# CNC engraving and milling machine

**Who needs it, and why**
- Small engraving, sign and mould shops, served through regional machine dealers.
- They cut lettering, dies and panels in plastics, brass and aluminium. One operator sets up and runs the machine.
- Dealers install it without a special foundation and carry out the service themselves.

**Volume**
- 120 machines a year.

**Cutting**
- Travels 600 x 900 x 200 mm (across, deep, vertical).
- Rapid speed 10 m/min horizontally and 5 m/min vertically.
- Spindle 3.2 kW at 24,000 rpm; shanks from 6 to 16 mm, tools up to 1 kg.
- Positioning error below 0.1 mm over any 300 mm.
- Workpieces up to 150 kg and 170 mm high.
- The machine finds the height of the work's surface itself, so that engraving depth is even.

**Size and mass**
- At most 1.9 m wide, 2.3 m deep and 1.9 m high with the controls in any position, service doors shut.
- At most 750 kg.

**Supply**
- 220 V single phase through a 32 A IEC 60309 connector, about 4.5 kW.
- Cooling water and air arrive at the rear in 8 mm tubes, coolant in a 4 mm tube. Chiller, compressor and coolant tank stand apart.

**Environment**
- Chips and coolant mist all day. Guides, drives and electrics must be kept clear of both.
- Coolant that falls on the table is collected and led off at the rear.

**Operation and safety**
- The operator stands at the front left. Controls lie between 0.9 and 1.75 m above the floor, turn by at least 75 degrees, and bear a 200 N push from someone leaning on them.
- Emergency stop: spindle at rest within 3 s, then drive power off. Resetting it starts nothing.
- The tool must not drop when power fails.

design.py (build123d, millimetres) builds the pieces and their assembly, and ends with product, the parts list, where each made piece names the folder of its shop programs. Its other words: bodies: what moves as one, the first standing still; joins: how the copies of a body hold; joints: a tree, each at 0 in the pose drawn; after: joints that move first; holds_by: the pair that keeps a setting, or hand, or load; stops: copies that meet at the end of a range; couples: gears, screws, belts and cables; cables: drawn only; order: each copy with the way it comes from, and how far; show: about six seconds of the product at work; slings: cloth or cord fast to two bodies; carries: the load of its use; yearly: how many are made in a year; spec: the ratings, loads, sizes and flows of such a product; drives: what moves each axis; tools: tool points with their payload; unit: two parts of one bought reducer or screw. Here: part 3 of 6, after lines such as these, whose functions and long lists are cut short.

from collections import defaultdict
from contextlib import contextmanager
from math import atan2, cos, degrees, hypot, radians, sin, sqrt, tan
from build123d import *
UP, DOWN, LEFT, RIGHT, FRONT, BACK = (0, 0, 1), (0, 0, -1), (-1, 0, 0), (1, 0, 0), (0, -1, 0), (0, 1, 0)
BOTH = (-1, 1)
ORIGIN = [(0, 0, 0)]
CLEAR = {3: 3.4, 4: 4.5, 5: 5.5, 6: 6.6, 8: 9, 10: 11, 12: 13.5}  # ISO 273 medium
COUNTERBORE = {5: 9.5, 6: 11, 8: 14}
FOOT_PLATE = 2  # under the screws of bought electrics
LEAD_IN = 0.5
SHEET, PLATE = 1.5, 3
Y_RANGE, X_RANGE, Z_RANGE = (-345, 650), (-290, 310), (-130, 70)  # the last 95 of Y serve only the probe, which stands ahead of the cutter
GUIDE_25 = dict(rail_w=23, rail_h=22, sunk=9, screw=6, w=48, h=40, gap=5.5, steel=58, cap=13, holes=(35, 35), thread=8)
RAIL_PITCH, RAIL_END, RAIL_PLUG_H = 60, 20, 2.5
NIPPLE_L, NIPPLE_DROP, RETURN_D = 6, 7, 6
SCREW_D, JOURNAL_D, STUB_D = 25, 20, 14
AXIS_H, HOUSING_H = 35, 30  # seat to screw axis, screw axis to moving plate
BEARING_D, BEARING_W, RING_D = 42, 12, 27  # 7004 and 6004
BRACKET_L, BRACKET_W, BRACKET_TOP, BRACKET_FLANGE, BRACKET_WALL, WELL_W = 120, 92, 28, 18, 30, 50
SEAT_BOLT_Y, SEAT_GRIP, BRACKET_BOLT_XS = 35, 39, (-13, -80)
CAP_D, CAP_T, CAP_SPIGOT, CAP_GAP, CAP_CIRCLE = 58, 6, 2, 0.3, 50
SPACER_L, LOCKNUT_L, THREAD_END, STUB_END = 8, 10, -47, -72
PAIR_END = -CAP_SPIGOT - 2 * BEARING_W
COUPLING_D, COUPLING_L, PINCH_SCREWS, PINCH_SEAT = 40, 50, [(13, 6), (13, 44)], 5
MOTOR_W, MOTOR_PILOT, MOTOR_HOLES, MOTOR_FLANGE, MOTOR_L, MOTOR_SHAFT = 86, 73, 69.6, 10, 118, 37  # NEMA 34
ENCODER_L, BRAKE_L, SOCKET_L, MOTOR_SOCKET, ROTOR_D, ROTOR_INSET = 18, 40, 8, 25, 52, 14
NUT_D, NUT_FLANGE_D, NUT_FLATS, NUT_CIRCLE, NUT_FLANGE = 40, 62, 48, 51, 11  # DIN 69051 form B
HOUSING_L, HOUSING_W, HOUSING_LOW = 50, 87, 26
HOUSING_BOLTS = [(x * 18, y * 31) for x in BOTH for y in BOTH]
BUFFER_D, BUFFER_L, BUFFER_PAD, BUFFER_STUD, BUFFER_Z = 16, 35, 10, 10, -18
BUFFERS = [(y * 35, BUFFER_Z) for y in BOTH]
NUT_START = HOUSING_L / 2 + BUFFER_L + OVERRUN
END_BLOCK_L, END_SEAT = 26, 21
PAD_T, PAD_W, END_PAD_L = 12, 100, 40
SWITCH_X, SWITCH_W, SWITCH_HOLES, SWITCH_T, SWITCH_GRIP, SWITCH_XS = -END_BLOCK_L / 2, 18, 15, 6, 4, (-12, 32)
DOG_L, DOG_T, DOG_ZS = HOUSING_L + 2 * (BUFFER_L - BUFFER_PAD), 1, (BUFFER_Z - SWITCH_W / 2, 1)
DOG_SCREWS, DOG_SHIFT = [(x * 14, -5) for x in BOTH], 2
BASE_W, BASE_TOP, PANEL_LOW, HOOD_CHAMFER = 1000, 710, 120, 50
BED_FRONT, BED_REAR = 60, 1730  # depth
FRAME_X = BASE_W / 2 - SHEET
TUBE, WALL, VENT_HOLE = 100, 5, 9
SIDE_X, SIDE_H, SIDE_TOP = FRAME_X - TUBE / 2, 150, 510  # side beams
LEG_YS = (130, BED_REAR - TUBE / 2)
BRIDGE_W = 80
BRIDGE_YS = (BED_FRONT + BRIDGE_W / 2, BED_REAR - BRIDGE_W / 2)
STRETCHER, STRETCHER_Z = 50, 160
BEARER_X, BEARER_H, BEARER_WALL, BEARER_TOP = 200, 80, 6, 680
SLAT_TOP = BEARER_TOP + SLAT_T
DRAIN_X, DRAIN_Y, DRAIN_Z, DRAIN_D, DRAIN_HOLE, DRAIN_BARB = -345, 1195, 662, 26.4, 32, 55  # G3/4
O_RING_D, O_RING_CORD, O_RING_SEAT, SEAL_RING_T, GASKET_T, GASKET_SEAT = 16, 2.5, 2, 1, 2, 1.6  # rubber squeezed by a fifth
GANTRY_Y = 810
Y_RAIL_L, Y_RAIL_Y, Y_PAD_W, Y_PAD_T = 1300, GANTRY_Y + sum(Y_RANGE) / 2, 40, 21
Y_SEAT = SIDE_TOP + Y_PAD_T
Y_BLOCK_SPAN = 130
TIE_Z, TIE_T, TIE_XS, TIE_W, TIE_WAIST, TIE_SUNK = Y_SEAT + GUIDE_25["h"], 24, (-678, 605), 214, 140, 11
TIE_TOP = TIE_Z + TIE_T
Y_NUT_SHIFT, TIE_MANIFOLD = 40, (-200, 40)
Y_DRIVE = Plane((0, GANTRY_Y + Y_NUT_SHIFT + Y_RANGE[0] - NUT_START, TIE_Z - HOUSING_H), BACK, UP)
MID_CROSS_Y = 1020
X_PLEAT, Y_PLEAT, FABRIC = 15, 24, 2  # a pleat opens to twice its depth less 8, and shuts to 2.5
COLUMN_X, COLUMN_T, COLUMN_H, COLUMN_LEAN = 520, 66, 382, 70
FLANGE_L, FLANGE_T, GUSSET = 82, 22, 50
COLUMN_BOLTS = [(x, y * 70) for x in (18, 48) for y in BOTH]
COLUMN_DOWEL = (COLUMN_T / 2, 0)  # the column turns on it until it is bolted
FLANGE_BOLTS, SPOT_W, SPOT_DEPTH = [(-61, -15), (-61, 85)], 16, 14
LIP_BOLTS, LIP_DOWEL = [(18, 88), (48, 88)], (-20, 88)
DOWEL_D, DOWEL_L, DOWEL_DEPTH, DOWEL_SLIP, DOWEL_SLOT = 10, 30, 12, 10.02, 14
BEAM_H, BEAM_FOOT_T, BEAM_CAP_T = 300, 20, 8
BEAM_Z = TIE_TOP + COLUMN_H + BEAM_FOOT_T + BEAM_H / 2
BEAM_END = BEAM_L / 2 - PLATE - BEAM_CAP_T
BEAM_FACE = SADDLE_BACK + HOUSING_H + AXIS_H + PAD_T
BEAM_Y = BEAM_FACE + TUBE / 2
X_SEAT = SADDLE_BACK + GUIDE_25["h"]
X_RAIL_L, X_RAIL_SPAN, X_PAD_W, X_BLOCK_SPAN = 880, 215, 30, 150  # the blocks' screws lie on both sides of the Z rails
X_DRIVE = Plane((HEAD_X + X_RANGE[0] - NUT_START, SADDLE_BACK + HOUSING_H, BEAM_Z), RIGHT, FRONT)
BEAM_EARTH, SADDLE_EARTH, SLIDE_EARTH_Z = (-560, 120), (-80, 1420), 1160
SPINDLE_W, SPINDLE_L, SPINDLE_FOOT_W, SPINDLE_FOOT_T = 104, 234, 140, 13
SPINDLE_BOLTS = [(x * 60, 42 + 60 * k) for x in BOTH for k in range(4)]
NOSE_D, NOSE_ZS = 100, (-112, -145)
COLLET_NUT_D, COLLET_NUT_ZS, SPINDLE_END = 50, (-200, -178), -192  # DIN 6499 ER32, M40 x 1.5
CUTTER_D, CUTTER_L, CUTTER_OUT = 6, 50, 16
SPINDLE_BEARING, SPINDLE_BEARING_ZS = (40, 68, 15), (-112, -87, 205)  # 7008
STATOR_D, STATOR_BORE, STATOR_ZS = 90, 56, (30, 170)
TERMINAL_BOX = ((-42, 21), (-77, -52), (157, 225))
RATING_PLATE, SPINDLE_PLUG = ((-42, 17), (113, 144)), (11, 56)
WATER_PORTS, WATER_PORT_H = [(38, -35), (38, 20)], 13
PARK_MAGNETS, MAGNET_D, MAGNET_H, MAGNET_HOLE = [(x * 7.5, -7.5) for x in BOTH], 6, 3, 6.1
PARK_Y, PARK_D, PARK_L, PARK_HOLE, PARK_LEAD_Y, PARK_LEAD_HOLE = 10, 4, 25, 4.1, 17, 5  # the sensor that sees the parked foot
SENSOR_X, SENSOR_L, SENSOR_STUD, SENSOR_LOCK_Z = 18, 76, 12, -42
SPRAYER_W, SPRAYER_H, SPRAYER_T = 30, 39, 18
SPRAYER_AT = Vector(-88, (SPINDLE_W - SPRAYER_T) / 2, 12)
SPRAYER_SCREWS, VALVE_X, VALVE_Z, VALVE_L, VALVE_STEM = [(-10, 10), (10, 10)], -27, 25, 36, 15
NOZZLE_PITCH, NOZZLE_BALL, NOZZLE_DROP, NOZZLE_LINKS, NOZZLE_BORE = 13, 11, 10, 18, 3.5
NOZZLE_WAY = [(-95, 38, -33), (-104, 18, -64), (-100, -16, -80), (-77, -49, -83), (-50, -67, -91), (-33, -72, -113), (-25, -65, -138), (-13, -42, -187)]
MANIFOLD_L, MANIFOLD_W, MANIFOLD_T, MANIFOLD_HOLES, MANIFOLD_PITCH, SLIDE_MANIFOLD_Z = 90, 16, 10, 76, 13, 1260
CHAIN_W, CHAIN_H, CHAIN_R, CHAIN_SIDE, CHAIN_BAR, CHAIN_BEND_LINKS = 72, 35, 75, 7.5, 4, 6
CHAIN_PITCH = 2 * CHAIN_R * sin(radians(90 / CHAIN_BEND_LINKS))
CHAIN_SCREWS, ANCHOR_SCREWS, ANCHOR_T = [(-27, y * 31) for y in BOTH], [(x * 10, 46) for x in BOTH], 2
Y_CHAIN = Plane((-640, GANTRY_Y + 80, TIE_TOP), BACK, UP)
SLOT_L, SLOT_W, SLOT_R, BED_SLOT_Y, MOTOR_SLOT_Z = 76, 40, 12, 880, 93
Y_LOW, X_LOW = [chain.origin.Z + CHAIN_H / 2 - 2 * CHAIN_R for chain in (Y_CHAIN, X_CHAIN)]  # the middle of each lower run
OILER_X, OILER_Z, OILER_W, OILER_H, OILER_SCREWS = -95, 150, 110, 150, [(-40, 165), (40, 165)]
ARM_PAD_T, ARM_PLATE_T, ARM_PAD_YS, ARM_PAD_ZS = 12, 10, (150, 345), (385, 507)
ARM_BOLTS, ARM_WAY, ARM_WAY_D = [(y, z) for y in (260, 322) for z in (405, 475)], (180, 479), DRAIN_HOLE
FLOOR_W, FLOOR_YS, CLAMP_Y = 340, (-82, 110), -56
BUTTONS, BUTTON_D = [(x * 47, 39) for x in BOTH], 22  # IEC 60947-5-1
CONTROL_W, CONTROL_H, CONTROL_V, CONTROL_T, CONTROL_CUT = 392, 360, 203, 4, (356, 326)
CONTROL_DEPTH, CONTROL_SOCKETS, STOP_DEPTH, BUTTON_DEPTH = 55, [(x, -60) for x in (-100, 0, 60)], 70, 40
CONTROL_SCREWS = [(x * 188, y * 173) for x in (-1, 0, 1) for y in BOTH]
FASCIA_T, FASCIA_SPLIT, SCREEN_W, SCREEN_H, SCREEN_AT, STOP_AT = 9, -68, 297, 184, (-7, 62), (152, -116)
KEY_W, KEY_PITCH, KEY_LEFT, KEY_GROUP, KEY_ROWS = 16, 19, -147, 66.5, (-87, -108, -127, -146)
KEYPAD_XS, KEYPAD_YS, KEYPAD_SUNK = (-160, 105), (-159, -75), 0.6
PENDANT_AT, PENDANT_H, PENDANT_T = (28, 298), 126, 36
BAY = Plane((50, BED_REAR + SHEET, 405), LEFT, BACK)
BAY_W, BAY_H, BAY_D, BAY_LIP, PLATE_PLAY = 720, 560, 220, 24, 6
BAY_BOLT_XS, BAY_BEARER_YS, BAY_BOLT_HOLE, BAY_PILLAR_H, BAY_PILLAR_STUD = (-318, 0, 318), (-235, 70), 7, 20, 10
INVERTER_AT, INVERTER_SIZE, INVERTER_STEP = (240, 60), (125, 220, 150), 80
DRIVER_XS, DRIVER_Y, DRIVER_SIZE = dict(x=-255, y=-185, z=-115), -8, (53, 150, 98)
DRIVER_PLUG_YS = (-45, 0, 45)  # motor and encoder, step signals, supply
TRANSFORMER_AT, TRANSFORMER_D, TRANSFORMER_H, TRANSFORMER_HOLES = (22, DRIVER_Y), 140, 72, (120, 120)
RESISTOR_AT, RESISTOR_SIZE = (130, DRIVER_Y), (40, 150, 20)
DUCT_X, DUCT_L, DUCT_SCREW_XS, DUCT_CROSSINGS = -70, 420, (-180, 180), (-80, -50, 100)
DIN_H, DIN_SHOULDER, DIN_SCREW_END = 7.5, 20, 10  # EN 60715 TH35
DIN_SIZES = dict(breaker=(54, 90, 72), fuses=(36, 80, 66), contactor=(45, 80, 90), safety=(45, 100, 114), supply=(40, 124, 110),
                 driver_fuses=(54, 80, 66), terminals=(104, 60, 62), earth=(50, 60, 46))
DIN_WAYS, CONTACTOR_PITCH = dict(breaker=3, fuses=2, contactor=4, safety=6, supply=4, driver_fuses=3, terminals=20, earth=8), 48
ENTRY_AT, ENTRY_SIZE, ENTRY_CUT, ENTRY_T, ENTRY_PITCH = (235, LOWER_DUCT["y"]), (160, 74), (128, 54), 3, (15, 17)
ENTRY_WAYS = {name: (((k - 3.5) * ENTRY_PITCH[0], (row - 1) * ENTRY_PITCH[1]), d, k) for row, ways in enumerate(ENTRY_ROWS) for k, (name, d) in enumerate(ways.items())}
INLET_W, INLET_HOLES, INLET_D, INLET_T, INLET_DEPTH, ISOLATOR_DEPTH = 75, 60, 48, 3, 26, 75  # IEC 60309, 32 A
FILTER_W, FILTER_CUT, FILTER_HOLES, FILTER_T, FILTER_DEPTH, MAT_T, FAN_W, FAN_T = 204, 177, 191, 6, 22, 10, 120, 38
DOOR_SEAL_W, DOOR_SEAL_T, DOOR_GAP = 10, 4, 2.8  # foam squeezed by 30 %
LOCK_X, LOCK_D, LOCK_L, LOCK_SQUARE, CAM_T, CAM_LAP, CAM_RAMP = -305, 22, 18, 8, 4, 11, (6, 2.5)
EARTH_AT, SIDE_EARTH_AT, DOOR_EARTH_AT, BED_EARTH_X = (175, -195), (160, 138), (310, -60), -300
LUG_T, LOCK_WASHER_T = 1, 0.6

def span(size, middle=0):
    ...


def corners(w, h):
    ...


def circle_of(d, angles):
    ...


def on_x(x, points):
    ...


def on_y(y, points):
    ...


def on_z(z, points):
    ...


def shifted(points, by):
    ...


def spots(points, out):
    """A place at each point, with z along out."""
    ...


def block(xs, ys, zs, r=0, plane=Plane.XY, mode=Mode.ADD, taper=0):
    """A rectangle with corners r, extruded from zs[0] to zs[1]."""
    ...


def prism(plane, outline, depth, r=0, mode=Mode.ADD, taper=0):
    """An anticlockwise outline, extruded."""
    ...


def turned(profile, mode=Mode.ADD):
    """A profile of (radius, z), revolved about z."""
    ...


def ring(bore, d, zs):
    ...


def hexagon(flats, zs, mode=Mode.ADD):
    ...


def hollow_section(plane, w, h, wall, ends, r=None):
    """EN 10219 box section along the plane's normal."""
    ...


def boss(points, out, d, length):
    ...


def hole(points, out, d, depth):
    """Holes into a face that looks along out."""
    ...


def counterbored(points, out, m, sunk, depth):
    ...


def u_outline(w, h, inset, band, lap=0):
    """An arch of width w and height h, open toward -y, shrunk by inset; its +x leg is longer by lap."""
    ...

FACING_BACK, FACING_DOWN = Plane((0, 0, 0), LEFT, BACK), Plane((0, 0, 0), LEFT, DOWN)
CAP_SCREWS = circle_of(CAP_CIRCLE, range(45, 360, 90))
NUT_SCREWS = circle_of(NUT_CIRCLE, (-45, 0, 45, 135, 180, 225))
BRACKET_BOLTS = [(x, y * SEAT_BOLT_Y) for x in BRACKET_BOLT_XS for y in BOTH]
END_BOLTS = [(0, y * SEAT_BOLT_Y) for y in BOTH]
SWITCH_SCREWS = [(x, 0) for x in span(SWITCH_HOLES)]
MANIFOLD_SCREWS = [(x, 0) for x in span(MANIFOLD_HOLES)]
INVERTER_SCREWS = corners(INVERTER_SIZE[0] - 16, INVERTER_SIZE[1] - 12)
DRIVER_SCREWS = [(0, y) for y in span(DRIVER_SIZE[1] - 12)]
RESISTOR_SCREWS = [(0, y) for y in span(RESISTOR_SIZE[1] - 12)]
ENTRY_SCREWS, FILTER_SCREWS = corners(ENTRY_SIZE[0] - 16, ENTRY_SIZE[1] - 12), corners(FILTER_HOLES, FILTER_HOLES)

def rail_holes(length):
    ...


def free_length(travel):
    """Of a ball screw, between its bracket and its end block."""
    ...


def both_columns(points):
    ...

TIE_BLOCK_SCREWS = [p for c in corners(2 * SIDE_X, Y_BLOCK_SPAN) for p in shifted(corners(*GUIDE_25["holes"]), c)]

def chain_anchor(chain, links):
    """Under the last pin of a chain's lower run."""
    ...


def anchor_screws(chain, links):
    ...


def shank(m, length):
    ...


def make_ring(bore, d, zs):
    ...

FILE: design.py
def make_door_lock():
    with BuildPart() as p:
        turned([(7.05, -LOCK_L), (LOCK_D / 2, -LOCK_L), (LOCK_D / 2, 0), (14, 0), (13, 5), (9.05, 5), (9.05, -6), (7.05, -6)])
    return p.part


def make_lock_insert():
    """With the double bit for the key, and a square for the cam."""
    shoulder = -LOCK_L - 0.2
    with BuildPart() as p:
        turned([(0, shoulder), (7, shoulder), (7, -6), (9, -6), (9, -3), (2.5, -3), (2.5, 4), (0, 4)])
        block(span(13), span(2), (-3, 2))
        block(span(LOCK_SQUARE), span(LOCK_SQUARE), (-LOCK_L - CAM_T, shoulder))
        hole([(0, 0, -LOCK_L - CAM_T)], DOWN, 6, 14)
    return p.part


def make_lock_cam():
    """Cranked, so that its tip bears behind the bay's rim."""
    hub, tip, reach, crank = -LOCK_L - 0.2, -2 * SHEET - DOOR_GAP, BAY_LIP - BAY_W / 2 - CAM_LAP - LOCK_X, -18
    outline = [(9, hub - CAM_T), (9, hub), (crank, hub), (crank, tip), (reach, tip), (reach, tip - CAM_T), (crank - CAM_T, tip - CAM_T), (crank - CAM_T, hub - CAM_T)]
    with BuildPart() as p:
        prism(Plane.XZ.offset(-9), outline, 18)
        bearing = p.faces().sort_by(Axis.Z)[-1]
        chamfer(bearing.edges().sort_by(Axis.X)[:-1], *CAM_RAMP, reference=bearing)  # draws the door onto its seal
        block(span(LOCK_SQUARE + 0.1), span(LOCK_SQUARE + 0.1), (hub - CAM_T, hub), mode=Mode.SUBTRACT)
    return p.part


def make_door_seal():
    with BuildPart() as p:
        hollow_section(Plane.XY, BAY_W - 16, BAY_H - 16, DOOR_SEAL_W, (-DOOR_SEAL_T, 0), DOOR_SEAL_W + 2)
    return p.part


def make_entry_plate():
    """A membrane grips and seals each cable."""
    with BuildPart() as p:
        block(span(ENTRY_SIZE[0]), span(ENTRY_SIZE[1]), (0, ENTRY_T), 6)
        block(span(ENTRY_CUT[0] - 1), span(ENTRY_CUT[1] - 1), (-4, 8), 4)
        hole(on_z(0, ENTRY_SCREWS), DOWN, CLEAR[4], ENTRY_T)
        for way, d, _ in ENTRY_WAYS.values():
            hole(on_z(8, [way]), UP, d, 12)
    return p.part


def make_grommet(d, wall, sleeve=0):
    r = d / 2
    with BuildPart() as p:
        turned([(r - 3, -2), (r + 1.5, -2), (r + 1.5, 0), (r, 0), (r, wall), (r + 1.5, wall), (r + 1.5, wall + 2), (r - 3, wall + 2)])
        if sleeve:
            ring(d - 6, d - 2, (-sleeve, -2))
    return p.part


def make_edge_grommet(length, width, r, wall):
    with BuildPart() as p:
        block(span(length), span(width), (0, wall), r)
        for zs in ((-2, 0), (wall, wall + 2)):
            block(span(length + 3), span(width + 3), zs, r + 1.5)
        block(span(length - 6), span(width - 6), (-2, wall + 2), r - 3, mode=Mode.SUBTRACT)
    return p.part


def make_cable_clamp():
    with BuildPart() as p:
        ring(22, 26, (0, 10))
        block(span(12), (CLAMP_Y - 6, -11.3), (0, FOOT_PLATE))
        hole([(0, CLAMP_Y, 0)], DOWN, CLEAR[3], FOOT_PLATE)
    return p.part


def make_mains_inlet():
    with BuildPart() as p:
        block(span(INLET_W), span(INLET_W), (0, INLET_T), 6)
        boss(ORIGIN, DOWN, INLET_D, INLET_DEPTH)
        ring(50, 57, (INLET_T, 48))
        boss(on_z(INLET_T, circle_of(25, (30, 150, 270))), UP, 6, 42)
        hole(on_z(0, corners(INLET_HOLES, INLET_HOLES)), DOWN, CLEAR[4], INLET_T)
    return p.part


def make_main_switch():
    with BuildPart() as p:
        block(span(INLET_W), span(INLET_W), (0, INLET_T), 6)
        boss(ORIGIN, DOWN, INLET_D, ISOLATOR_DEPTH)
        hole([(0, 0, INLET_T)], UP, 10.1, 20)
        hole(on_z(0, corners(INLET_HOLES, INLET_HOLES)), DOWN, CLEAR[4], INLET_T)
    return p.part


def make_main_switch_knob():
    with BuildPart() as p:
        boss(ORIGIN, DOWN, 10, 18)
        boss(ORIGIN, UP, 54, 8)
        block(span(12), span(50), (8, 28), 4)
    return p.part


def make_magnet():
    with BuildPart() as p:
        boss(ORIGIN, UP, MAGNET_D, MAGNET_H)
    return p.part


def make_screw_plug(d):
    """The head of a plug in a bought unit's case."""
    with BuildPart() as p:
        turned([(0, 0), (d / 2, 0), (d / 2 - 1, 1.2), (0, 1.2)])
        hexagon(d / 3, (0.4, 1.2), Mode.SUBTRACT)
    return p.part


def make_drain_strainer():
    with BuildPart() as p:
        turned([(10, -12), (DRAIN_D / 2, -12), (DRAIN_D / 2, 0), (20, 0), (19, 1.5), (0, 1.5), (0, 0), (10, 0)])
        hole(on_z(0, circle_of(12, range(0, 360, 60))), DOWN, 5, 1.5)
    return p.part


def make_drain_elbow():
    drop = SLAT_TOP - GASKET_SEAT - DRAIN_Z
    with BuildPart() as p:
        boss(ORIGIN, DOWN, 34, drop + 14)
        boss([(0, 0, -drop)], BACK, 20, DRAIN_BARB)
        hole(ORIGIN, UP, DRAIN_D, drop + 10)
        hole([(0, DRAIN_BARB, -drop)], BACK, 16, DRAIN_BARB)
    return p.part


# ---------------------------------------------------------------- Bought: guides and drives
def rail_outline(size, play=0):
    w, h = size["rail_w"] / 2 + play, size["rail_h"]
    half = [(w, 0), (w, 0.25 * h), (w - 3, 0.4 * h), (w - 3, 0.55 * h), (w, 0.7 * h), (w, h - 2), (w - 2, h + play)]
    return half + [(-y, z) for y, z in reversed(half)]


def make_rail(size, length):
    with BuildPart() as p:
        prism(Plane.YZ.offset(-length / 2), rail_outline(size), length)
        counterbored([(x, 0, size["rail_h"]) for x in rail_holes(length)], UP, size["screw"], size["sunk"], size["rail_h"])
    return p.part


def ball_returns(size):
    return on_x(size["steel"] / 2, shifted(corners(size["w"] - 2 * RETURN_D, RETURN_D + 2), (0, size["gap"] + 1.5 * RETURN_D)))


def make_guide_block(size):
    """Its origin is on the rail's seat; the balls are left out"""
    with BuildPart() as p:
        block(span(size["steel"]), span(size["w"]), (size["gap"], size["h"]))
        block(span(size["steel"]), span(size["w"] / 3), (size["h"] - 0.5, size["h"]), mode=Mode.SUBTRACT)
        prism(Plane.YZ.offset(-size["steel"] / 2), rail_outline(size, 0.03), size["steel"], mode=Mode.SUBTRACT)
        hole(on_z(size["h"], corners(*size["holes"])), UP, size["screw"], size["thread"])
        hole(ball_returns(size), RIGHT, RETURN_D, size["steel"])
    return p.part


def make_block_seals(size):
    """The two end caps with their wipers and oil ports, joined by the tubes in which the balls return."""
    end = size["steel"] / 2 + size["cap"]
    with BuildPart() as p:
        for side in BOTH:
            block(span(size["w"] - 1), (size["gap"], size["h"] - 1), (side * size["steel"] / 2, side * end), 2, Plane.YZ)
            hole([(side * end, 0, size["h"] - NIPPLE_DROP)], (side, 0, 0), 4.5, 1)
        prism(Plane.YZ.offset(-end), rail_outline(size, 0.1), 2 * end, mode=Mode.SUBTRACT)
        boss(ball_returns(size), LEFT, RETURN_D, size["steel"])
    return p.part


def make_rail_plug():
    with BuildPart() as p:
        boss(ORIGIN, DOWN, COUNTERBORE[6], RAIL_PLUG_H)
    return p.part


def far_bearing_at(travel):
    return free_length(travel) + (END_BLOCK_L - BEARING_W) / 2


def make_ball_screw(travel):
    """With machined ends; the ball track is left out"""
    r, j, s, seat = SCREW_D / 2, JOURNAL_D / 2, STUB_D / 2, far_bearing_at(travel)
    end = seat + BEARING_W + LOCKNUT_L + 2
    with BuildPart() as p:
        turned([(0, STUB_END), (s - LEAD_IN, STUB_END), (s, STUB_END + LEAD_IN), (s, THREAD_END), (j - LEAD_IN, THREAD_END), (j, THREAD_END + LEAD_IN),
                (j, -CAP_SPIGOT), (r, -CAP_SPIGOT), (r, seat), (j, seat), (j, end - 1), (j - 1, end), (0, end)])
    return p.part


def make_ball_nut(length):
    """z = 0 on the flange's seating face."""
    with BuildPart() as p:
        boss(ORIGIN, DOWN, NUT_FLANGE_D, NUT_FLANGE)
        block(span(NUT_FLANGE_D + 2), span(NUT_FLATS), (-NUT_FLANGE, 0), mode=Mode.INTERSECT)
        boss(ORIGIN, UP, NUT_D, length - NUT_FLANGE)
        hole([(0, 0, -NUT_FLANGE)], DOWN, SCREW_D + 0.2, length)
        hole(on_z(0, NUT_SCREWS), UP, CLEAR[6], NUT_FLANGE)
    return p.part


def make_outer_ring(bore=RING_D, d=BEARING_D, width=BEARING_W):
    """With its balls and shields."""
    inner, rim = bore / 2 + 0.05, d / 2 - 3.5
    with BuildPart() as p:
        turned([(inner, 0.3), (rim, 0.3), (rim, 0), (d / 2, 0), (d / 2, width), (rim, width), (rim, width - 0.3), (inner, width - 0.3)])
    return p.part


def make_locknut():
    with BuildPart() as p:
        ring(JOURNAL_D, 32, (0, LOCKNUT_L))
        with PolarLocations(16, 4):
            Box(4, 4, 2 * LOCKNUT_L, mode=Mode.SUBTRACT)
    return p.part


def make_coupling():
    """Two slit hubs and the spider between them"""
    r, middle = COUPLING_D / 2, COUPLING_L / 2
    with BuildPart() as p:
        turned([(STUB_D / 2, 0), (r, 0), (r, middle - 6), (r - 1, middle - 6), (r - 1, middle + 6), (r, middle + 6), (r, COUPLING_L), (STUB_D / 2, COUPLING_L)])
        for (_, z), inward in zip(PINCH_SCREWS, (1, -1)):
            block((0, r), span(1.5), span(12, z), mode=Mode.SUBTRACT)
            block((0, r), span(COUPLING_D), span(1, z + 6.5 * inward), mode=Mode.SUBTRACT)
        hole(on_y(r, PINCH_SCREWS), BACK, 5, COUPLING_D)
        counterbored(on_y(r, PINCH_SCREWS), BACK, 5, r - PINCH_SEAT, r)
    return p.part


def motor_case(zs, socket):
    """A length of the 86 frame, relieved at its corners for the screws, with a round socket on -y."""
    w, relief = MOTOR_W / 2, MOTOR_HOLES / 2 - 7
    quarter = [(w, relief), (relief, relief), (relief, w)]
    outline = [tuple(Vector(c).rotate(Axis.Z, a))[:2] for a in range(0, 360, 90) for c in quarter]
    prism(Plane.XY.offset(zs[0]), outline, zs[1] - zs[0], 3)
    boss([(0, -w, socket)], FRONT, 14, SOCKET_L)


def make_axis_motor():
    with BuildPart() as p:
        block(span(MOTOR_W), span(MOTOR_W), (-MOTOR_FLANGE, 0), 5)
        motor_case((-MOTOR_L, -MOTOR_FLANGE), -MOTOR_SOCKET)
        boss(ORIGIN, UP, MOTOR_PILOT, 2)
        hole(on_z(0, corners(MOTOR_HOLES, MOTOR_HOLES)), UP, CLEAR[6], MOTOR_FLANGE)
        hole([(0, 0, 2)], UP, STUB_D + 0.1, MOTOR_L)
        hole([(0, 0, -ROTOR_INSET + 1)], UP, ROTOR_D + 0.4, MOTOR_L - 2 * ROTOR_INSET + 2)
    return p.part


def make_motor_rotor():
    with BuildPart() as p:
        boss([(0, 0, MOTOR_SHAFT)], DOWN, STUB_D, MOTOR_SHAFT + MOTOR_L - 3)
        boss([(0, 0, -ROTOR_INSET)], DOWN, ROTOR_D, MOTOR_L - 2 * ROTOR_INSET)
    return p.part


def make_motor_end(length):
    """The case of an encoder or a brake."""
    with BuildPart() as p:
        motor_case((-length, -0.5), -length / 2)
        boss(ORIGIN, DOWN, MOTOR_PILOT, 0.5)
    return p.part


def make_buffer():
    with BuildPart() as p:
        turned([*shank(6, BUFFER_STUD), (BUFFER_D / 2, 0), (BUFFER_D / 2, BUFFER_L - BUFFER_PAD), (0, BUFFER_L - BUFFER_PAD)])
        for side in BOTH:  # flats for the spanner
            block((side * 7, side * BUFFER_D / 2), span(BUFFER_D), (4, 12), mode=Mode.SUBTRACT)
    return p.part


def make_buffer_pad():
    with BuildPart() as p:
        boss([(0, 0, BUFFER_L)], DOWN, BUFFER_D, BUFFER_PAD)
        chamfer(p.edges().sort_by(Axis.Z)[-1], 1)
    return p.part


def make_home_switch():
    """Senses the end of the steel dog as it comes 1.5 beside its head."""
    with BuildPart() as p:
        block(SWITCH_XS, span(SWITCH_W), (0, SWITCH_T), 2)
        hole(on_z(0, SWITCH_SCREWS), DOWN, CLEAR[3], SWITCH_T)
        hole(on_z(SWITCH_T, SWITCH_SCREWS), UP, 6.5, SWITCH_T - SWITCH_GRIP)
    return p.part


def make_bellows(w, h, length, pleats, depth, lap=0):
    with BuildPart() as p:
        for k in range(2 * pleats + 1):
            with BuildSketch(Plane.XY.offset(k * length / (2 * pleats))):
                Polygon(*u_outline(w, h, depth * (k % 2), FABRIC, lap), align=None)
        loft(ruled=True)
    return p.part


def make_drag_chain(links):
    """Its origin is under the first pin of the upper run; it rolls on its tray, but its links are one solid"""
    end, upper = links[0] * CHAIN_PITCH, CHAIN_H / 2
    pins = [(k * CHAIN_PITCH, upper) for k in range(links[0])]
    pins += shifted(circle_of(2 * CHAIN_R, [90 - 180 * k / CHAIN_BEND_LINKS for k in range(CHAIN_BEND_LINKS)]), (end, upper - CHAIN_R))
    pins += [(end - k * CHAIN_PITCH, upper - 2 * CHAIN_R) for k in range(links[1] + 1)]
    middles = [Location(((a[0] + b[0]) / 2, (a[1] + b[1]) / 2), degrees(atan2(b[1] - a[1], b[0] - a[0]))) for a, b in zip(pins, pins[1:])]
    with BuildPart() as p:
        for side in BOTH:
            outside = Plane.XZ.offset(side * CHAIN_W / 2)
            with BuildSketch(outside):
                with Locations(*middles):
                    Rectangle(CHAIN_PITCH - 12, CHAIN_H)
                with Locations(*pins):
                    Circle(CHAIN_H / 2 - 1)
                    Circle(4, mode=Mode.SUBTRACT)
            extrude(amount=CHAIN_SIDE, dir=(0, side, 0))
        with BuildSketch(Plane.XZ):
            with Locations(*middles), GridLocations(0, CHAIN_H - CHAIN_BAR, 1, 2):
                Rectangle(14, CHAIN_BAR)
        extrude(amount=CHAIN_W / 2 - CHAIN_SIDE, both=True)
        block((-35, CHAIN_PITCH / 2), span(CHAIN_W), (0, CHAIN_BAR))
        hole(on_z(0, CHAIN_SCREWS), DOWN, CLEAR[5], CHAIN_BAR)
    return p.part


def make_chain_bracket():
    cheek = CHAIN_W / 2 + 0.2
    with BuildPart() as p:
        block(span(36), (cheek, cheek + 17), (0, ANCHOR_T))
        block(span(36), (cheek, cheek + ANCHOR_T), (0, CHAIN_H - 5))
        hole(on_z(0, ANCHOR_SCREWS), DOWN, CLEAR[5], ANCHOR_T)
    return p.part


def make_oil_manifold():
    """Five metering outlets on -y; the feed enters at an end."""
    with BuildPart() as p:
        block(span(MANIFOLD_L), span(MANIFOLD_W), (0, MANIFOLD_T), 2)
        boss([(k * MANIFOLD_PITCH, -MANIFOLD_W / 2, MANIFOLD_T / 2) for k in range(-2, 3)], FRONT, 8, NIPPLE_L)
        hole(on_z(0, MANIFOLD_SCREWS), DOWN, CLEAR[4], MANIFOLD_T)
    return p.part


def make_oiler():
    with BuildPart() as p:
        block(span(OILER_W), (0, FOOT_PLATE), (OILER_H - 50, OILER_H + 25))
        block(span(OILER_W), (0, 90), (OILER_H - 50, OILER_H), 4)
        block(span(OILER_W - 6), (3, 87), (0, OILER_H - 50), 12)
        boss([(0, 65, OILER_H)], UP, 30, 10)
        hole(on_y(0, OILER_SCREWS), FRONT, CLEAR[4], FOOT_PLATE)
    return p.part

# ---------------------------------------------------------------- Bought: spindle and sprayer
def make_spindle_body():
    w = SPINDLE_W / 2
    with BuildPart() as p:
        block(span(SPINDLE_W), span(SPINDLE_W), (0, SPINDLE_L), 3)
        block(span(SPINDLE_FOOT_W), (w - SPINDLE_FOOT_T, w), (0, SPINDLE_L), 1)
        hole(on_y(w, SPINDLE_BOLTS), BACK, CLEAR[8], SPINDLE_FOOT_T)
        hole(ORIGIN, DOWN, STATOR_D, STATOR_ZS[1] + 25)
        hole(ORIGIN, DOWN, SPINDLE_BEARING[1], SPINDLE_L - 10)
        boss(on_z(SPINDLE_L, WATER_PORTS), UP, 19, WATER_PORT_H)
    return p.part


def make_spindle_nose():
    low, r, seat = NOSE_ZS[0], NOSE_D / 2, SPINDLE_BEARING[1] / 2
    shoulder = SPINDLE_BEARING_ZS[1] + SPINDLE_BEARING[2]
    with BuildPart() as p:
        turned([(seat - 3, 0), (r, 0), (r, low + 1), (r - 1, low), (seat, low), (seat, shoulder), (seat - 3, shoulder)])
    return p.part


def make_spindle_spacer():
    return make_ring(SPINDLE_BEARING[1] - 7, SPINDLE_BEARING[1], (SPINDLE_BEARING_ZS[0] + SPINDLE_BEARING[2], SPINDLE_BEARING_ZS[1]))


def make_spindle_cap():
    """Labyrinth dust seal under the nose bearings."""
    (top, low), r, bore = NOSE_ZS, NOSE_D / 2, SPINDLE_BEARING[0] / 2 + 0.3
    with BuildPart() as p:
        turned([(bore, low), (r - 2, low), (r, low + 2), (r, top), (31, top), (31, top - 2), (bore, top - 2)])
    return p.part


def make_terminal_box():
    xs, ys, zs = TERMINAL_BOX
    with BuildPart() as p:
        block(xs, zs, (-ys[1], -ys[0]), 6, Plane.XZ)
        fillet(p.faces().sort_by(Axis.Y)[0].edges(), 2)
    return p.part


def make_rating_plate():
    with BuildPart() as p:
        block(*RATING_PLATE, (SPINDLE_W / 2, SPINDLE_W / 2 + 0.8), 2, Plane.XZ)
    return p.part


def collet_cone():
    return [(16, SPINDLE_END), (16 - 30 * tan(radians(8)), SPINDLE_END + 30)]


def make_spindle_rotor():
    r, top, cage = SPINDLE_BEARING[0] / 2, SPINDLE_BEARING_ZS[-1] + SPINDLE_BEARING[2], STATOR_BORE / 2 - 0.4
    mouth, throat = collet_cone()
    with BuildPart() as p:
        turned([mouth, (r, SPINDLE_END), (r, STATOR_ZS[0]), (cage, STATOR_ZS[0]), (cage, STATOR_ZS[1]), (r, STATOR_ZS[1]), (r, top), (0, top),
                (0, throat[1] + 10), (throat[0], throat[1] + 10), throat])
        for side in BOTH:  # flats for the spanner
            block((side * 18, side * r), span(2 * r), span(14, NOSE_ZS[1] - 15), mode=Mode.SUBTRACT)
    return p.part


def make_collet():
    mouth, throat = collet_cone()
    low, bore = COLLET_NUT_ZS[0], CUTTER_D / 2
    with BuildPart() as p:
        turned([(bore, low), (12, low), (16, low + 5), mouth, throat, (bore, throat[1])])
        with Locations((0, 0, low)), PolarLocations(10, 6):
            Box(16, 0.6, 60, mode=Mode.SUBTRACT)
    return p.part


def make_collet_nut():
    (low, top), r, thread = COLLET_NUT_ZS, COLLET_NUT_D / 2, SPINDLE_BEARING[0] / 2
    with BuildPart() as p:
        turned([(12, low), (r - 3, low), (r, low + 3), (r, top), (thread, top), (thread, low + 5), (16, low + 5)])
        with Locations((0, 0, low)), PolarLocations(r, 6):
            Box(5, 6, 24, mode=Mode.SUBTRACT)
    return p.part


def make_cutter():
    """Half-round engraving bit with a 30 degree point."""
    r = CUTTER_D / 2
    with BuildPart() as p:
        turned([(0, 0), (0.2, 0), (r, (r - 0.2) / tan(radians(15))), (r, CUTTER_L), (0, CUTTER_L)])
        block(span(2 * CUTTER_D), (0.1, CUTTER_D), (0, 14), mode=Mode.SUBTRACT)
    return p.part


def make_probe_sensor():
    with BuildPart() as p:
        turned([*shank(8, SENSOR_STUD), (6, 0), (6, SENSOR_L - 10), (4, SENSOR_L), (0, SENSOR_L)])
    return p.part


def make_park_sensor():
    with BuildPart() as p:
        boss(ORIGIN, UP, PARK_D, PARK_L)
    return p.part


def make_sprayer():
    """Mixing block with its air valve; the origin is under the block, and the nozzle's first ball hangs under it."""
    with BuildPart() as p:
        block(span(SPRAYER_W), (0, SPRAYER_H), span(SPRAYER_T), 2, Plane.XZ)
        hole(on_y(SPRAYER_T / 2, SPRAYER_SCREWS), BACK, CLEAR[4], SPRAYER_T)
        boss([(-SPRAYER_W / 2, 0, VALVE_Z)], LEFT, 12, VALVE_L)
        block(span(16, VALVE_X), span(16), span(16, VALVE_Z), 2)
        boss([(VALVE_X, 0, VALVE_Z)], UP, 6, VALVE_STEM)
        boss([(0, 0, SPRAYER_H)], UP, 10, NIPPLE_L)
        boss(ORIGIN, DOWN, 6.5, NOZZLE_DROP - 2)
        with Locations((0, 0, -NOZZLE_DROP)):
            Sphere(NOZZLE_BALL / 2)
        hole([(0, 0, SPRAYER_H + NIPPLE_L)], UP, NOZZLE_BORE, 2 * SPRAYER_H)
        hole([(-SPRAYER_W / 2 - VALVE_L, 0, VALVE_Z)], LEFT, 5, SPRAYER_W / 2 + VALVE_L + 3)
    return p.part


def make_valve_lever():
    with BuildPart() as p:
        block((-40, 5), span(9), (0, 6), 3)
        ring(6.1, 8, (-5, 0))
    return p.part


def nozzle_links():
    """The place of each link of the jointed nozzle, and last of its tip, in the spindle's coordinates."""
    here, links = SPRAYER_AT - (0, 0, NOZZLE_DROP), []
    curve = Edge.make_spline([here, *map(Vector, NOZZLE_WAY)], tangents=[Vector(DOWN), (Vector(NOZZLE_WAY[-1]) - Vector(NOZZLE_WAY[-2])).normalized()])
    points = iter(curve @ (k / 400) for k in range(401))
    for _ in range(NOZZLE_LINKS):
        along = (next(p for p in points if (p - here).length >= NOZZLE_PITCH) - here).normalized()
        links.append(Plane(here, z_dir=along).location)
        here += along * NOZZLE_PITCH
    return links + [Plane(here, z_dir=Vector(NOZZLE_WAY[-1]) - here).location]


def make_jointed_hose():
    """Its ball-and-socket links are one solid"""
    *links, tip = nozzle_links()
    with BuildPart() as link:
        turned([(0, -1.5), (7.5, -1.5), (8, 2), (6.5, 5.5), (3.4, 8), (5, 10.5), (5, NOZZLE_PITCH + 1), (0, NOZZLE_PITCH + 1)])
    with BuildPart() as last:
        turned([(0, -1.5), (7.5, -1.5), (8, 2), (6.5, 5.5), (3.2, 8), (3.2, 10), (0, 10)])
        with Locations((0, 0, NOZZLE_PITCH)):
            Sphere(NOZZLE_BALL / 2)
    with BuildPart() as p:
        with Locations(*links[:-1]):
            add(link.part)
        with Locations(links[-1]):
            add(last.part)
        with Locations(links[0]):
            Sphere(NOZZLE_BALL / 2 + 0.02, mode=Mode.SUBTRACT)
        with Locations(*links), Locations((0, 0, NOZZLE_PITCH / 2)):
            Cone(NOZZLE_BORE / 2 + 1, NOZZLE_BORE / 2, NOZZLE_PITCH + 3, mode=Mode.SUBTRACT)
        with Locations(tip):
            Cylinder(NOZZLE_BORE / 2 - 0.3, NOZZLE_BALL, align=(Align.CENTER, Align.CENTER, Align.MIN), mode=Mode.SUBTRACT)
    return p.part


def make_nozzle_tip():
    with BuildPart() as p:
        turned([(0, -1.5), (7.5, -1.5), (8, 2), (6.5, 5), (6.5, 16), (4.5, 18), (4.5, 24), (5.5, 24), (5.5, 42), (2, 56), (0, 56)])
        Sphere(NOZZLE_BALL / 2 + 0.02, mode=Mode.SUBTRACT)
        hole(ORIGIN, DOWN, 2, 56)
    return p.part


# ---------------------------------------------------------------- Bought: controls and switchgear
def make_controller():
    fascia = span(CONTROL_W - 16)
    with BuildPart() as p:
        block(span(CONTROL_W), span(CONTROL_H), (0, CONTROL_T), 6)
        block(fascia, (FASCIA_SPLIT + 1, CONTROL_H / 2 - 13), (CONTROL_T, FASCIA_T), 4)
        block(fascia, (13 - CONTROL_H / 2, FASCIA_SPLIT - 1), (CONTROL_T, FASCIA_T), 4)
        block(span(CONTROL_CUT[0] - 4), span(CONTROL_CUT[1] - 4), (-CONTROL_DEPTH, 0), 4)
        block(span(SCREEN_W, SCREEN_AT[0]), span(SCREEN_H, SCREEN_AT[1]), (CONTROL_T, FASCIA_T), mode=Mode.SUBTRACT)
        block(KEYPAD_XS, KEYPAD_YS, (FASCIA_T - KEYPAD_SUNK, FASCIA_T), 3, mode=Mode.SUBTRACT)
        hole(on_z(0, CONTROL_SCREWS), DOWN, CLEAR[4], CONTROL_T)
        hole(on_z(FASCIA_T, [STOP_AT]), UP, BUTTON_D, FASCIA_T + CONTROL_DEPTH)
        for x, y in CONTROL_SOCKETS:
            block(span(40, x), span(14, y), (-CONTROL_DEPTH - SOCKET_L, -CONTROL_DEPTH), 3)
    return p.part


def make_screen():
    with BuildPart() as p:
        block(span(SCREEN_W - 2), span(SCREEN_H - 2), (0, 2))
    return p.part


def make_key():
    with BuildPart() as p:
        block(span(KEY_W), span(KEY_W), (0, 2), 2.5)
    return p.part


def make_stop_switch():
    with BuildPart() as p:
        turned([(0, -STOP_DEPTH), (BUTTON_D / 2, -STOP_DEPTH), (BUTTON_D / 2, 0), (27, 0), (27, 1), (14, 1), (14, 12), (8.1, 12), (8.1, 0), (0, 0)])
    return p.part


def make_stop_button():
    with BuildPart() as p:
        turned([(0, 5), (8, 5), (8, 18), (20, 18), (20, 31), (0, 31)])
        fillet(p.edges().sort_by(Axis.Z)[-1], 5)
    return p.part


def make_push_switch():
    with BuildPart() as p:
        turned([(0, -BUTTON_DEPTH), (BUTTON_D / 2, -BUTTON_DEPTH), (BUTTON_D / 2, 0), (16, 0), (16, 7), (14, 10), (12, 10), (12, 4), (0, 4)])
    return p.part


def make_push_button():
    with BuildPart() as p:
        boss([(0, 0, 4)], UP, 23.6, 7)
        fillet(p.edges().sort_by(Axis.Z)[-1], 1)
    return p.part


def make_handwheel():
    """Pendant with its dial and two selector knobs; magnets hold it on the console's side."""
    with BuildPart() as p:
        block(span(74), span(PENDANT_H), (0, PENDANT_T), 10)
        fillet(p.faces().sort_by(Axis.Z)[-1].edges(), 4)
        boss([(0, -26, PENDANT_T)], UP, 58, 12)
        boss([(0, -44, PENDANT_T + 12)], UP, 10, 10)
        boss([(x, 26, PENDANT_T) for x in span(36)], UP, 16, 16)
    return p.part


def make_inverter():
    w, d, h = INVERTER_SIZE
    with BuildPart() as p:
        block(span(w), span(d), (0, FOOT_PLATE), 3)
        block(span(w), span(d - 28), (FOOT_PLATE, INVERTER_STEP), 3)
        block(span(w), span(d - 80), (INVERTER_STEP, h - 6), 6)
        block(span(70), span(90), (h - 6, h), 4)  # keypad
        with Locations((0, 0, 24)), GridLocations(10, 0, 10, 1):  # heat sink
            Box(6, d, 36, mode=Mode.SUBTRACT)
        hole(on_z(0, INVERTER_SCREWS), DOWN, CLEAR[4], FOOT_PLATE)
    return p.part


def make_motor_driver():
    w, d, h = DRIVER_SIZE
    with BuildPart() as p:
        block(span(w), span(d), (0, FOOT_PLATE), 2)
        block(span(w), span(d - 28), (FOOT_PLATE, h - 10))
        for y in DRIVER_PLUG_YS:
            block(span(34), span(22, y), (h - 10, h))
        with Locations((w / 2, 0, h / 2 + FOOT_PLATE)), GridLocations(0, 10, 1, 11):  # heat sink
            Box(16, 6, h, mode=Mode.SUBTRACT)
        hole(on_z(0, DRIVER_SCREWS), DOWN, CLEAR[4], FOOT_PLATE)
    return p.part


def make_transformer():
    with BuildPart() as p:
        ring(45, TRANSFORMER_D, (FOOT_PLATE, TRANSFORMER_H))
        fillet(p.edges().filter_by(GeomType.CIRCLE), 12)
        block(span(TRANSFORMER_D), span(TRANSFORMER_D), (0, FOOT_PLATE), 5)
        hole(on_z(0, corners(*TRANSFORMER_HOLES)), DOWN, CLEAR[4], FOOT_PLATE)
    return p.part


def make_braking_resistor():
    w, d, h = RESISTOR_SIZE
    with BuildPart() as p:
        block(span(w), span(d), (0, FOOT_PLATE), 2)
        block(span(w), span(d - 28), (FOOT_PLATE, h))
        hole(on_z(0, RESISTOR_SCREWS), DOWN, CLEAR[4], FOOT_PLATE)
    return p.part


def make_din_rail(rail):
    half = [(13.5, 0), (13.5, DIN_H - 1), (17.5, DIN_H - 1), (17.5, DIN_H), (12.5, DIN_H), (12.5, 1)]
    with BuildPart() as p:
        prism(Plane.YZ.offset(-rail["length"] / 2), half + [(-y, z) for y, z in reversed(half)], rail["length"])
        hole([(x, 0, 0) for x in span(rail["length"] - 2 * DIN_SCREW_END)], DOWN, CLEAR[4], 1)
    return p.part


def din_terminal(kind, way, row):
    (w, d, h), ways = DIN_SIZES[kind], DIN_WAYS[kind]
    return Vector((way + 0.5) * w / ways - w / 2, row * (d / 2 - 10), h - DIN_SHOULDER)


def make_din_unit(kind):
    """Clips over the rail's lips; its terminals are on the two shoulders."""
    w, d, h = DIN_SIZES[kind]
    with BuildPart() as p:
        block(span(w), span(d), (DIN_H - 4, h - DIN_SHOULDER))
        block(span(w), span(d - 40), (h - DIN_SHOULDER, h - 4))
        block(span(w - 16), span(12), (h - 4, h), 2)
        block(span(w), span(35), (DIN_H - 1, DIN_H), mode=Mode.SUBTRACT)
        block(span(w), span(33.6), (0, DIN_H), mode=Mode.SUBTRACT)
        hole([din_terminal(kind, way, row) for way in range(DIN_WAYS[kind]) for row in BOTH], UP, 4, 1)
    return p.part


def make_wire_duct(duct):
    w, h = duct["w"], duct["h"]
    with BuildPart() as p:
        block(span(DUCT_L), span(w), (0, h))
        block(span(DUCT_L), span(w - 3), (FOOT_PLATE, h), mode=Mode.SUBTRACT)
        with Locations((0, 0, h)), GridLocations(20, 0, DUCT_L // 20 - 1, 1):
            Box(8, w, 2 * (h - 10), mode=Mode.SUBTRACT)
        hole([(x, 0, 0) for x in DUCT_SCREW_XS], DOWN, CLEAR[4], FOOT_PLATE)
    return p.part


def make_filter_grille():
    """Louvres that shed water, and the tray for the mat; z = 0 on the bay's outside."""
    inside = FILTER_CUT - 6
    with BuildPart() as p:
        block(span(FILTER_W), span(FILTER_W), (0, FILTER_T), 4)
        block(span(FILTER_CUT - 2), span(FILTER_CUT - 2), (-FILTER_DEPTH, 0), 2)
        block(span(inside), span(inside), (FOOT_PLATE - FILTER_DEPTH, FILTER_T), mode=Mode.SUBTRACT)
        with Locations((0, 0, FILTER_T / 2)), GridLocations(0, 8, 1, 21):
            Box(inside + 2, 7, 1, rotation=(-40, 0, 0))
        hole([(0, 0, -FILTER_DEPTH)], DOWN, FAN_W - 5, FOOT_PLATE)
        hole(on_z(0, FILTER_SCREWS), DOWN, CLEAR[4], FILTER_T)
    return p.part


def make_filter_mat():
    with BuildPart() as p:
        block(span(FILTER_CUT - 6), span(FILTER_CUT - 6), (-MAT_T, 0))
    return p.part


def make_fan():
    """Frame, struts and impeller in one"""
    with BuildPart() as p:
        block(span(FAN_W), span(FAN_W), (0, FAN_T), 6)
        hole(ORIGIN, DOWN, FAN_W - 5, FAN_T)
        boss(ORIGIN, UP, 42, FAN_T - 2)
        with Locations((0, 0, 1.5)), PolarLocations(39, 4, 45):
            Box(42, 5, 3)
        with Locations((0, 0, FAN_T / 2)), PolarLocations(35, 7):
            Box(38, 22, 1.5, rotation=(35, 0, 0))
    return p.part


# ---------------------------------------------------------------- Where each copy goes, in the order of assembly
places, bodies, joins, order = defaultdict(list), defaultdict(list), [], []
open_groups = [order]


def copies(piece, body, where):
    """Records copies of a piece on a body, and gives their names."""
    where = [w.location if isinstance(w, Plane) else w for w in (where if isinstance(where, list) else [where])]
    names = [f"{piece}-{len(places[piece]) + k + 1}" for k in range(len(where))]
    places[piece] += where
    bodies[body] += names
    return names


def step(names, way, travel):
    """way is where they come from, or a list of moves from their place outward."""
    open_groups[-1].append({"put": names, "path": [list(move) for move in way]} if isinstance(way, list) else {"put": names, "from": list(way), "travel": travel})
    return names


def put(piece, body, where, way, travel=120):
    return step(copies(piece, body, where), way, travel)


def fasten(piece, body, points, out, frame=Location(), then=()):
    """Screws whose heads bear at the points of a frame; then: further moves on their way out."""
    where = [frame * s for s in spots(points, out)]
    way, length = Plane(where[0]).z_dir, piece.rpartition("x")[2]
    travel = int(length) + 15 if length.isdigit() else 25
    return put(piece, body, where, [way * travel, *then] if then else way, travel)


def join(kind, these, those):
    """Joins copies pair by pair; one copy is joined to all on the other side."""
    joins.extend([these[k % len(these)], those[k % len(those)], kind] for k in range(max(len(these), len(those))))


@contextmanager
def aside(name, way, travel=120):
    """What is put inside is built on the bench, and then goes in as one."""
    open_groups.append([])
    yield
    steps = open_groups.pop()
    open_groups[-1].append({"group": name, "steps": steps})
    step(["@" + name], way, travel)


def weld_pads(drive, travel, body, under_bracket, under_block):
    seat = drive.location * Pos(0, 0, -AXIS_H - PAD_T)
    join("weld", put("Bracket pad", body, seat, drive.z_dir, 40), under_bracket)
    join("weld", put("End block pad", body, seat * Pos(free_length(travel) + END_BLOCK_L / 2), drive.z_dir, 40), under_block)


def fit_guides(rail, length, size, seats, stations, fixed, moving):
    """Two rails with their screws, and four blocks run on from the rails' ends."""
    number, along, up = 25 if size is GUIDE_25 else 20, seats[0].x_dir, seats[0].z_dir
    for name, seat in zip(put(rail, fixed, seats, up, 40), seats):
        holes = [(x, 0) for x in rail_holes(length)]
        fasten("Cap screw M6x25" if number == 25 else "Cap screw M5x20", fixed, on_z(size["rail_h"] - size["sunk"], holes), UP, seat.location)
        if number == 25:
            join("press", fasten("Rail plug", fixed, on_z(size["rail_h"], holes), UP, seat.location), [name])
    for x in sorted(stations, reverse=True):
        where = [seat.location * Pos(x) for seat in seats]
        step(copies(f"Guide block {number}", moving, where) + copies(f"End seals {number}", moving, where), -along, x + length / 2 + 50)


def fit_drive(axis, drive, travel, nut_at, fixed, moving, motor_turn):
    """Screw, nut, bearings, coupling, motor, buffers and switches of one slide."""
    turning, frame, ahead, back = f"{axis.lower()} screw", drive.location, drive.x_dir, -drive.x_dir
    on_axis = lambda x: frame * Plane.YZ.offset(x).location
    nut_face, end = nut_at - HOUSING_L / 2, free_length(travel) + END_BLOCK_L / 2
    motor, braked = on_axis(-BRACKET_L) * Rot(0, 0, motor_turn), axis == "Z"
    with aside(f"{axis} drive", drive.z_dir, 300):
        put("Motor bracket", fixed, frame, drive.z_dir)
        for x in (PAIR_END, PAIR_END + BEARING_W):
            step(copies("Fixed bearing outer ring", fixed, on_axis(x)) + copies("Fixed bearing inner ring", turning, on_axis(x)), ahead, 40)
        put("Bearing cap", fixed, on_axis(0), ahead)
        fasten("Cap screw M4x16", fixed, on_x(CAP_GAP + CAP_T, CAP_SCREWS), RIGHT, frame)
        with aside(f"{axis} screw and nut", ahead, 120):
            step(copies(f"{axis} ball screw", turning, on_axis(0)) + copies(f"{axis} ball nut", moving, on_axis(nut_face)), ahead, 100)
            put("Nut housing", moving, frame * Pos(nut_at), ahead, end - nut_at + 60)
            fasten("Cap screw M6x20", moving, on_x(nut_face - NUT_FLANGE, NUT_SCREWS), LEFT, frame)
            for side in BOTH:
                buffers = [frame * s for s in spots(on_x(nut_at + side * HOUSING_L / 2, BUFFERS), (side, 0, 0))]
                bolts, pads = copies("Buffer", moving, buffers), copies("Buffer pad", moving, buffers)
                step(bolts + pads, ahead * side, 25)
                join("glue", pads, bolts)  # bonded by their maker
            dog = frame * Pos(nut_at, HOUSING_W / 2) * FACING_BACK.location
            put("Switch dog", moving, dog, drive.y_dir, 30)
            fasten("Button screw M4x8", moving, on_z(DOG_T, DOG_SCREWS), UP, dog)
        put("Bearing spacer", turning, on_axis(PAIR_END - SPACER_L), back)
        put("Locknut", turning, on_axis(PAIR_END - SPACER_L - LOCKNUT_L), back)
        coupling = put("Coupling", turning, on_axis(BRACKET_FLANGE - BRACKET_L), back)
        rotor = copies("Z motor rotor" if braked else "Motor rotor", turning, motor)
        case = copies("Z motor" if braked else "Motor", fixed, motor)
        if braked:
            case += copies("Z brake", fixed, motor * Pos(0, 0, -MOTOR_L)) + copies("Z brake plug", fixed, frame * Pos(8 - BRACKET_L - MOTOR_L - BRAKE_L, 0, MOTOR_W / 2))
        case += copies("Z encoder" if braked else "Encoder", fixed, motor * Pos(0, 0, -MOTOR_L - BRAKE_L * braked))
        step(case + rotor, back, 60)
        fasten("Cap screw M5x16", turning, on_y(PINCH_SEAT, PINCH_SCREWS), BACK, on_axis(BRACKET_FLANGE - BRACKET_L))
        join("clamp", coupling, [f"{axis} ball screw-1", *rotor])
        fasten("Cap screw M6x20", fixed, on_z(-MOTOR_FLANGE, corners(MOTOR_HOLES, MOTOR_HOLES)), DOWN, motor)
        far = on_axis(far_bearing_at(travel))
        step(copies("Floating bearing outer ring", fixed, far) + copies("Floating bearing inner ring", turning, far), ahead, 40)
        put("Locknut", turning, far * Pos(0, 0, BEARING_W), ahead, 20)
        put("End block", fixed, frame * Pos(end), ahead, 50)
        for piece, x, toward in (("Home switch", SWITCH_X, RIGHT), ("Limit switch", end, LEFT)):
            switch = frame * Plane((x, BRACKET_W / 2, BUFFER_Z), toward, BACK).location
            put(piece, fixed, switch, drive.y_dir, 30)
            fasten("Button screw M3x10", fixed, on_z(SWITCH_GRIP, SWITCH_SCREWS), UP, switch)
    fasten("Cap screw M8x50", fixed, on_z(SEAT_GRIP - AXIS_H, BRACKET_BOLTS + shifted(END_BOLTS, (end, 0))), UP, frame)


def bolt(screw, body, points, grip, frame=Location()):
    """M5 screws from above, with their nuts."""
    fasten(screw, body, points, UP, frame)
    fasten("Nylon insert nut", body, shifted(points, (0, 0, -grip)), DOWN, frame)


def fit_earth(body, where, sheet=0):
    """A lug on a spot masked from paint: under a screw in a tapped hole, or under a nut on a screw through a sheet."""
    if sheet:
        fasten("Button screw M5x12", body, [(0, 0, -sheet)], DOWN, where)
    for piece, lift in (("Toothed washer", 0), ("Earth lug", LOCK_WASHER_T), ("Nylon insert nut" if sheet else "Button screw M5x10", LOCK_WASHER_T + LUG_T)):
        fasten(piece, body, [(0, 0, lift)], UP, where)


def fit_chain(axis, chain, links, fixed, moving, way):
    put(f"{axis} drag chain", moving, chain, way, 300)
    if axis == "Y":  # it stands on the tie
        fasten("Button screw M5x10", moving, on_z(CHAIN_BAR, CHAIN_SCREWS), UP, chain.location)
    else:  # it hangs under the chain arm
        bolt("Cap screw M5x16", moving, on_z(CHAIN_BAR + PLATE, CHAIN_SCREWS), CHAIN_BAR + PLATE, chain.location)
    put("Chain bracket", fixed, [chain_anchor(chain, links) * Rot(0, 0, a) for a in (0, 180)], UP, 50)
    bolt("Button screw M5x12", fixed, shifted(anchor_screws(chain, links), (0, 0, ANCHOR_T)), ANCHOR_T + PLATE)


leg_at = [(side * SIDE_X, y) for side in BOTH for y in LEG_YS]
soles = put("Sole plate", "frame", [Pos(*p) for p in leg_at], UP)
legs = put("Leg", "frame", [Pos(*p) * Rot(0, 0, a) for p, a in zip(leg_at, (180, 90, 270, 0))], UP)
join("weld", legs, soles)
stretchers = put("Stretcher", "frame", [Pos(side * (FRAME_X - STRETCHER / 2), sum(LEG_YS) / 2, STRETCHER_Z) * Rot(0, 90 - 90 * side, 0) for side in BOTH], UP, 300)
join("weld", [legs[k] for k in (0, 2, 1, 3)], stretchers)
side_beams = [put(f"{hand} side beam", "frame", Pos(side * SIDE_X, 0, SIDE_TOP - SIDE_H / 2), UP)[0] for hand, side in zip(("Left", "Right"), BOTH)]
join("weld", [legs[k] for k in (0, 2, 1, 3)], side_beams)
for y, ends in zip(BAY_BEARER_YS, (legs[1::2], side_beams)):
    join("weld", put("Bay bearer", "frame", Pos(0, BED_REAR - STRETCHER / 2, BAY.origin.Z + y), BACK), ends)
cross_ys = (Y_DRIVE.origin.Y - PAD_W / 2, MID_CROSS_Y, Y_DRIVE.origin.Y + free_length(Y_RANGE) + END_BLOCK_L / 2)
cross_members = put("Cross member", "frame", [Pos(0, y, Y_DRIVE.origin.Z - AXIS_H - PAD_T - TUBE / 2) for y in cross_ys], UP, 200)
bridges = put("Bridge", "frame", [Pos(0, y, (SIDE_TOP + BASE_TOP) / 2) * Rot(0, 0, a) for y, a in zip(BRIDGE_YS, (0, 180))], UP)
for member in cross_members + bridges:
    join("weld", [member], side_beams)
y_seats = [Plane((side * SIDE_X, Y_RAIL_Y, Y_SEAT), BACK, UP) for side in BOTH]
join("weld", put("Y rail pad", "frame", [seat.offset(-Y_PAD_T) for seat in y_seats], UP), side_beams)
weld_pads(Y_DRIVE, Y_RANGE, "frame", cross_members[:1], cross_members[2:])
for bearer in put("Table bearer", "frame", [Pos(side * BEARER_X, sum(BRIDGE_YS) / 2, BEARER_TOP - BEARER_H / 2) for side in BOTH], UP, 200):
    join("weld", [bearer], bridges)
arm_seat = Plane((-FRAME_X - ARM_PAD_T, *ARM_WAY), BACK, RIGHT)
join("weld", put("Arm pad", "frame", arm_seat, LEFT), side_beams[:1])
for side, x, y in zip(BOTH, (-FRAME_X, TUBE - WALL - FRAME_X), (BED_REAR - BRIDGE_W, BED_REAR - WALL)):
    put("Slot grommet", "frame", Plane((x, BED_SLOT_Y, Y_LOW), BACK, RIGHT), (side, 0, 0), 30)
    put("Grommet 32", "frame", Plane((DRAIN_X, y, DRAIN_Z), LEFT, BACK), (0, side, 0), 30)
put("Sleeved grommet", "frame", Plane((TUBE - WALL - FRAME_X, *ARM_WAY), BACK, RIGHT), RIGHT, 140)
bed_earth = Pos(BED_EARTH_X, BED_REAR - STRETCHER / 2, BAY.origin.Z + BAY_BEARER_YS[0] + STRETCHER / 2)
fit_earth("frame", bed_earth)

# ---- Y axis and gantry
fit_guides("Y rail", Y_RAIL_L, GUIDE_25, y_seats, span(Y_BLOCK_SPAN, GANTRY_Y - Y_RAIL_Y), "frame", "gantry")
fit_drive("Y", Y_DRIVE, Y_RANGE, NUT_START - Y_RANGE[0], "frame", "gantry", 0)
tie = Pos(0, GANTRY_Y, TIE_Z)
put("Tie", "gantry", tie, [(0, 0, 2), (1300, 0, 0)])
fasten("Cap screw M6x20", "gantry", on_z(TIE_T - TIE_SUNK, TIE_BLOCK_SCREWS), UP, tie)
fasten("Cap screw M8x25", "gantry", [(y, x + Y_NUT_SHIFT, TIE_T - TIE_SUNK) for x, y in HOUSING_BOLTS], UP, tie)
columns = [Pos(side * COLUMN_X, GANTRY_Y, TIE_TOP) for side in BOTH]
for hand, side, column in zip(("Left", "Right"), BOTH, columns):
    with aside(f"{hand} column with dowels", UP, 120):  # m6 in H7, with retaining compound
        casting = put(f"{hand} column", "gantry", column, UP)
        join("press", put("Dowel", "gantry", column * Pos(side * COLUMN_DOWEL[0], COLUMN_DOWEL[1], DOWEL_DEPTH - DOWEL_L), DOWN, 40), casting)
        join("press", put("Dowel", "gantry", column * Pos(side * LIP_DOWEL[0], LIP_DOWEL[1], COLUMN_H - DOWEL_DEPTH), UP, 40), casting)
fasten("Cap screw M12x45", "gantry", on_z(0, both_columns(COLUMN_BOLTS)), DOWN, tie)
x_seats = [Plane((0, X_SEAT, z), RIGHT, FRONT) for z in span(X_RAIL_SPAN, BEAM_Z)]
beam_section = lambda x: Plane((x, BEAM_Y, BEAM_Z), BACK, RIGHT)
with aside("welded beam", UP, 120):
    beam = put("Beam", "gantry", Pos(0, BEAM_Y, BEAM_Z), UP)
    for hand, side, column in zip(("Left", "Right"), BOTH, columns):
        join("weld", put(f"{hand} beam foot", "gantry", column * Pos(0, 0, COLUMN_H), DOWN), beam)
        join("weld", put("Beam cap", "gantry", beam_section(side * (BEAM_END + BEAM_CAP_T / 2)), (side, 0, 0)), beam)
    join("weld", put("X rail pad", "gantry", [seat.offset(X_SEAT - BEAM_FACE) for seat in x_seats], FRONT), beam)
    weld_pads(X_DRIVE, X_RANGE, "gantry", beam, beam)
fasten("Cap screw M12x40", "gantry", on_z(TIE_T + COLUMN_H - FLANGE_T, both_columns(FLANGE_BOLTS)), DOWN, tie)
fasten("Cap screw M12x40", "gantry", on_z(TIE_T + COLUMN_H + BEAM_FOOT_T, both_columns(LIP_BOLTS)), UP, tie)
for out, y, z in ((DOWN, BEAM_Y, BEAM_Z - BEAM_H / 2), (FRONT, BEAM_FACE, BEAM_Z + MOTOR_SLOT_Z), (BACK, BEAM_FACE + TUBE, X_LOW)):
    put("Slot grommet", "gantry", Plane((Y_CHAIN.origin.X, y, z), RIGHT, out).offset(-WALL), out, 30)
beam_earth = Plane((BEAM_EARTH[0], BEAM_FACE, BEAM_Z + BEAM_EARTH[1]), RIGHT, FRONT).location
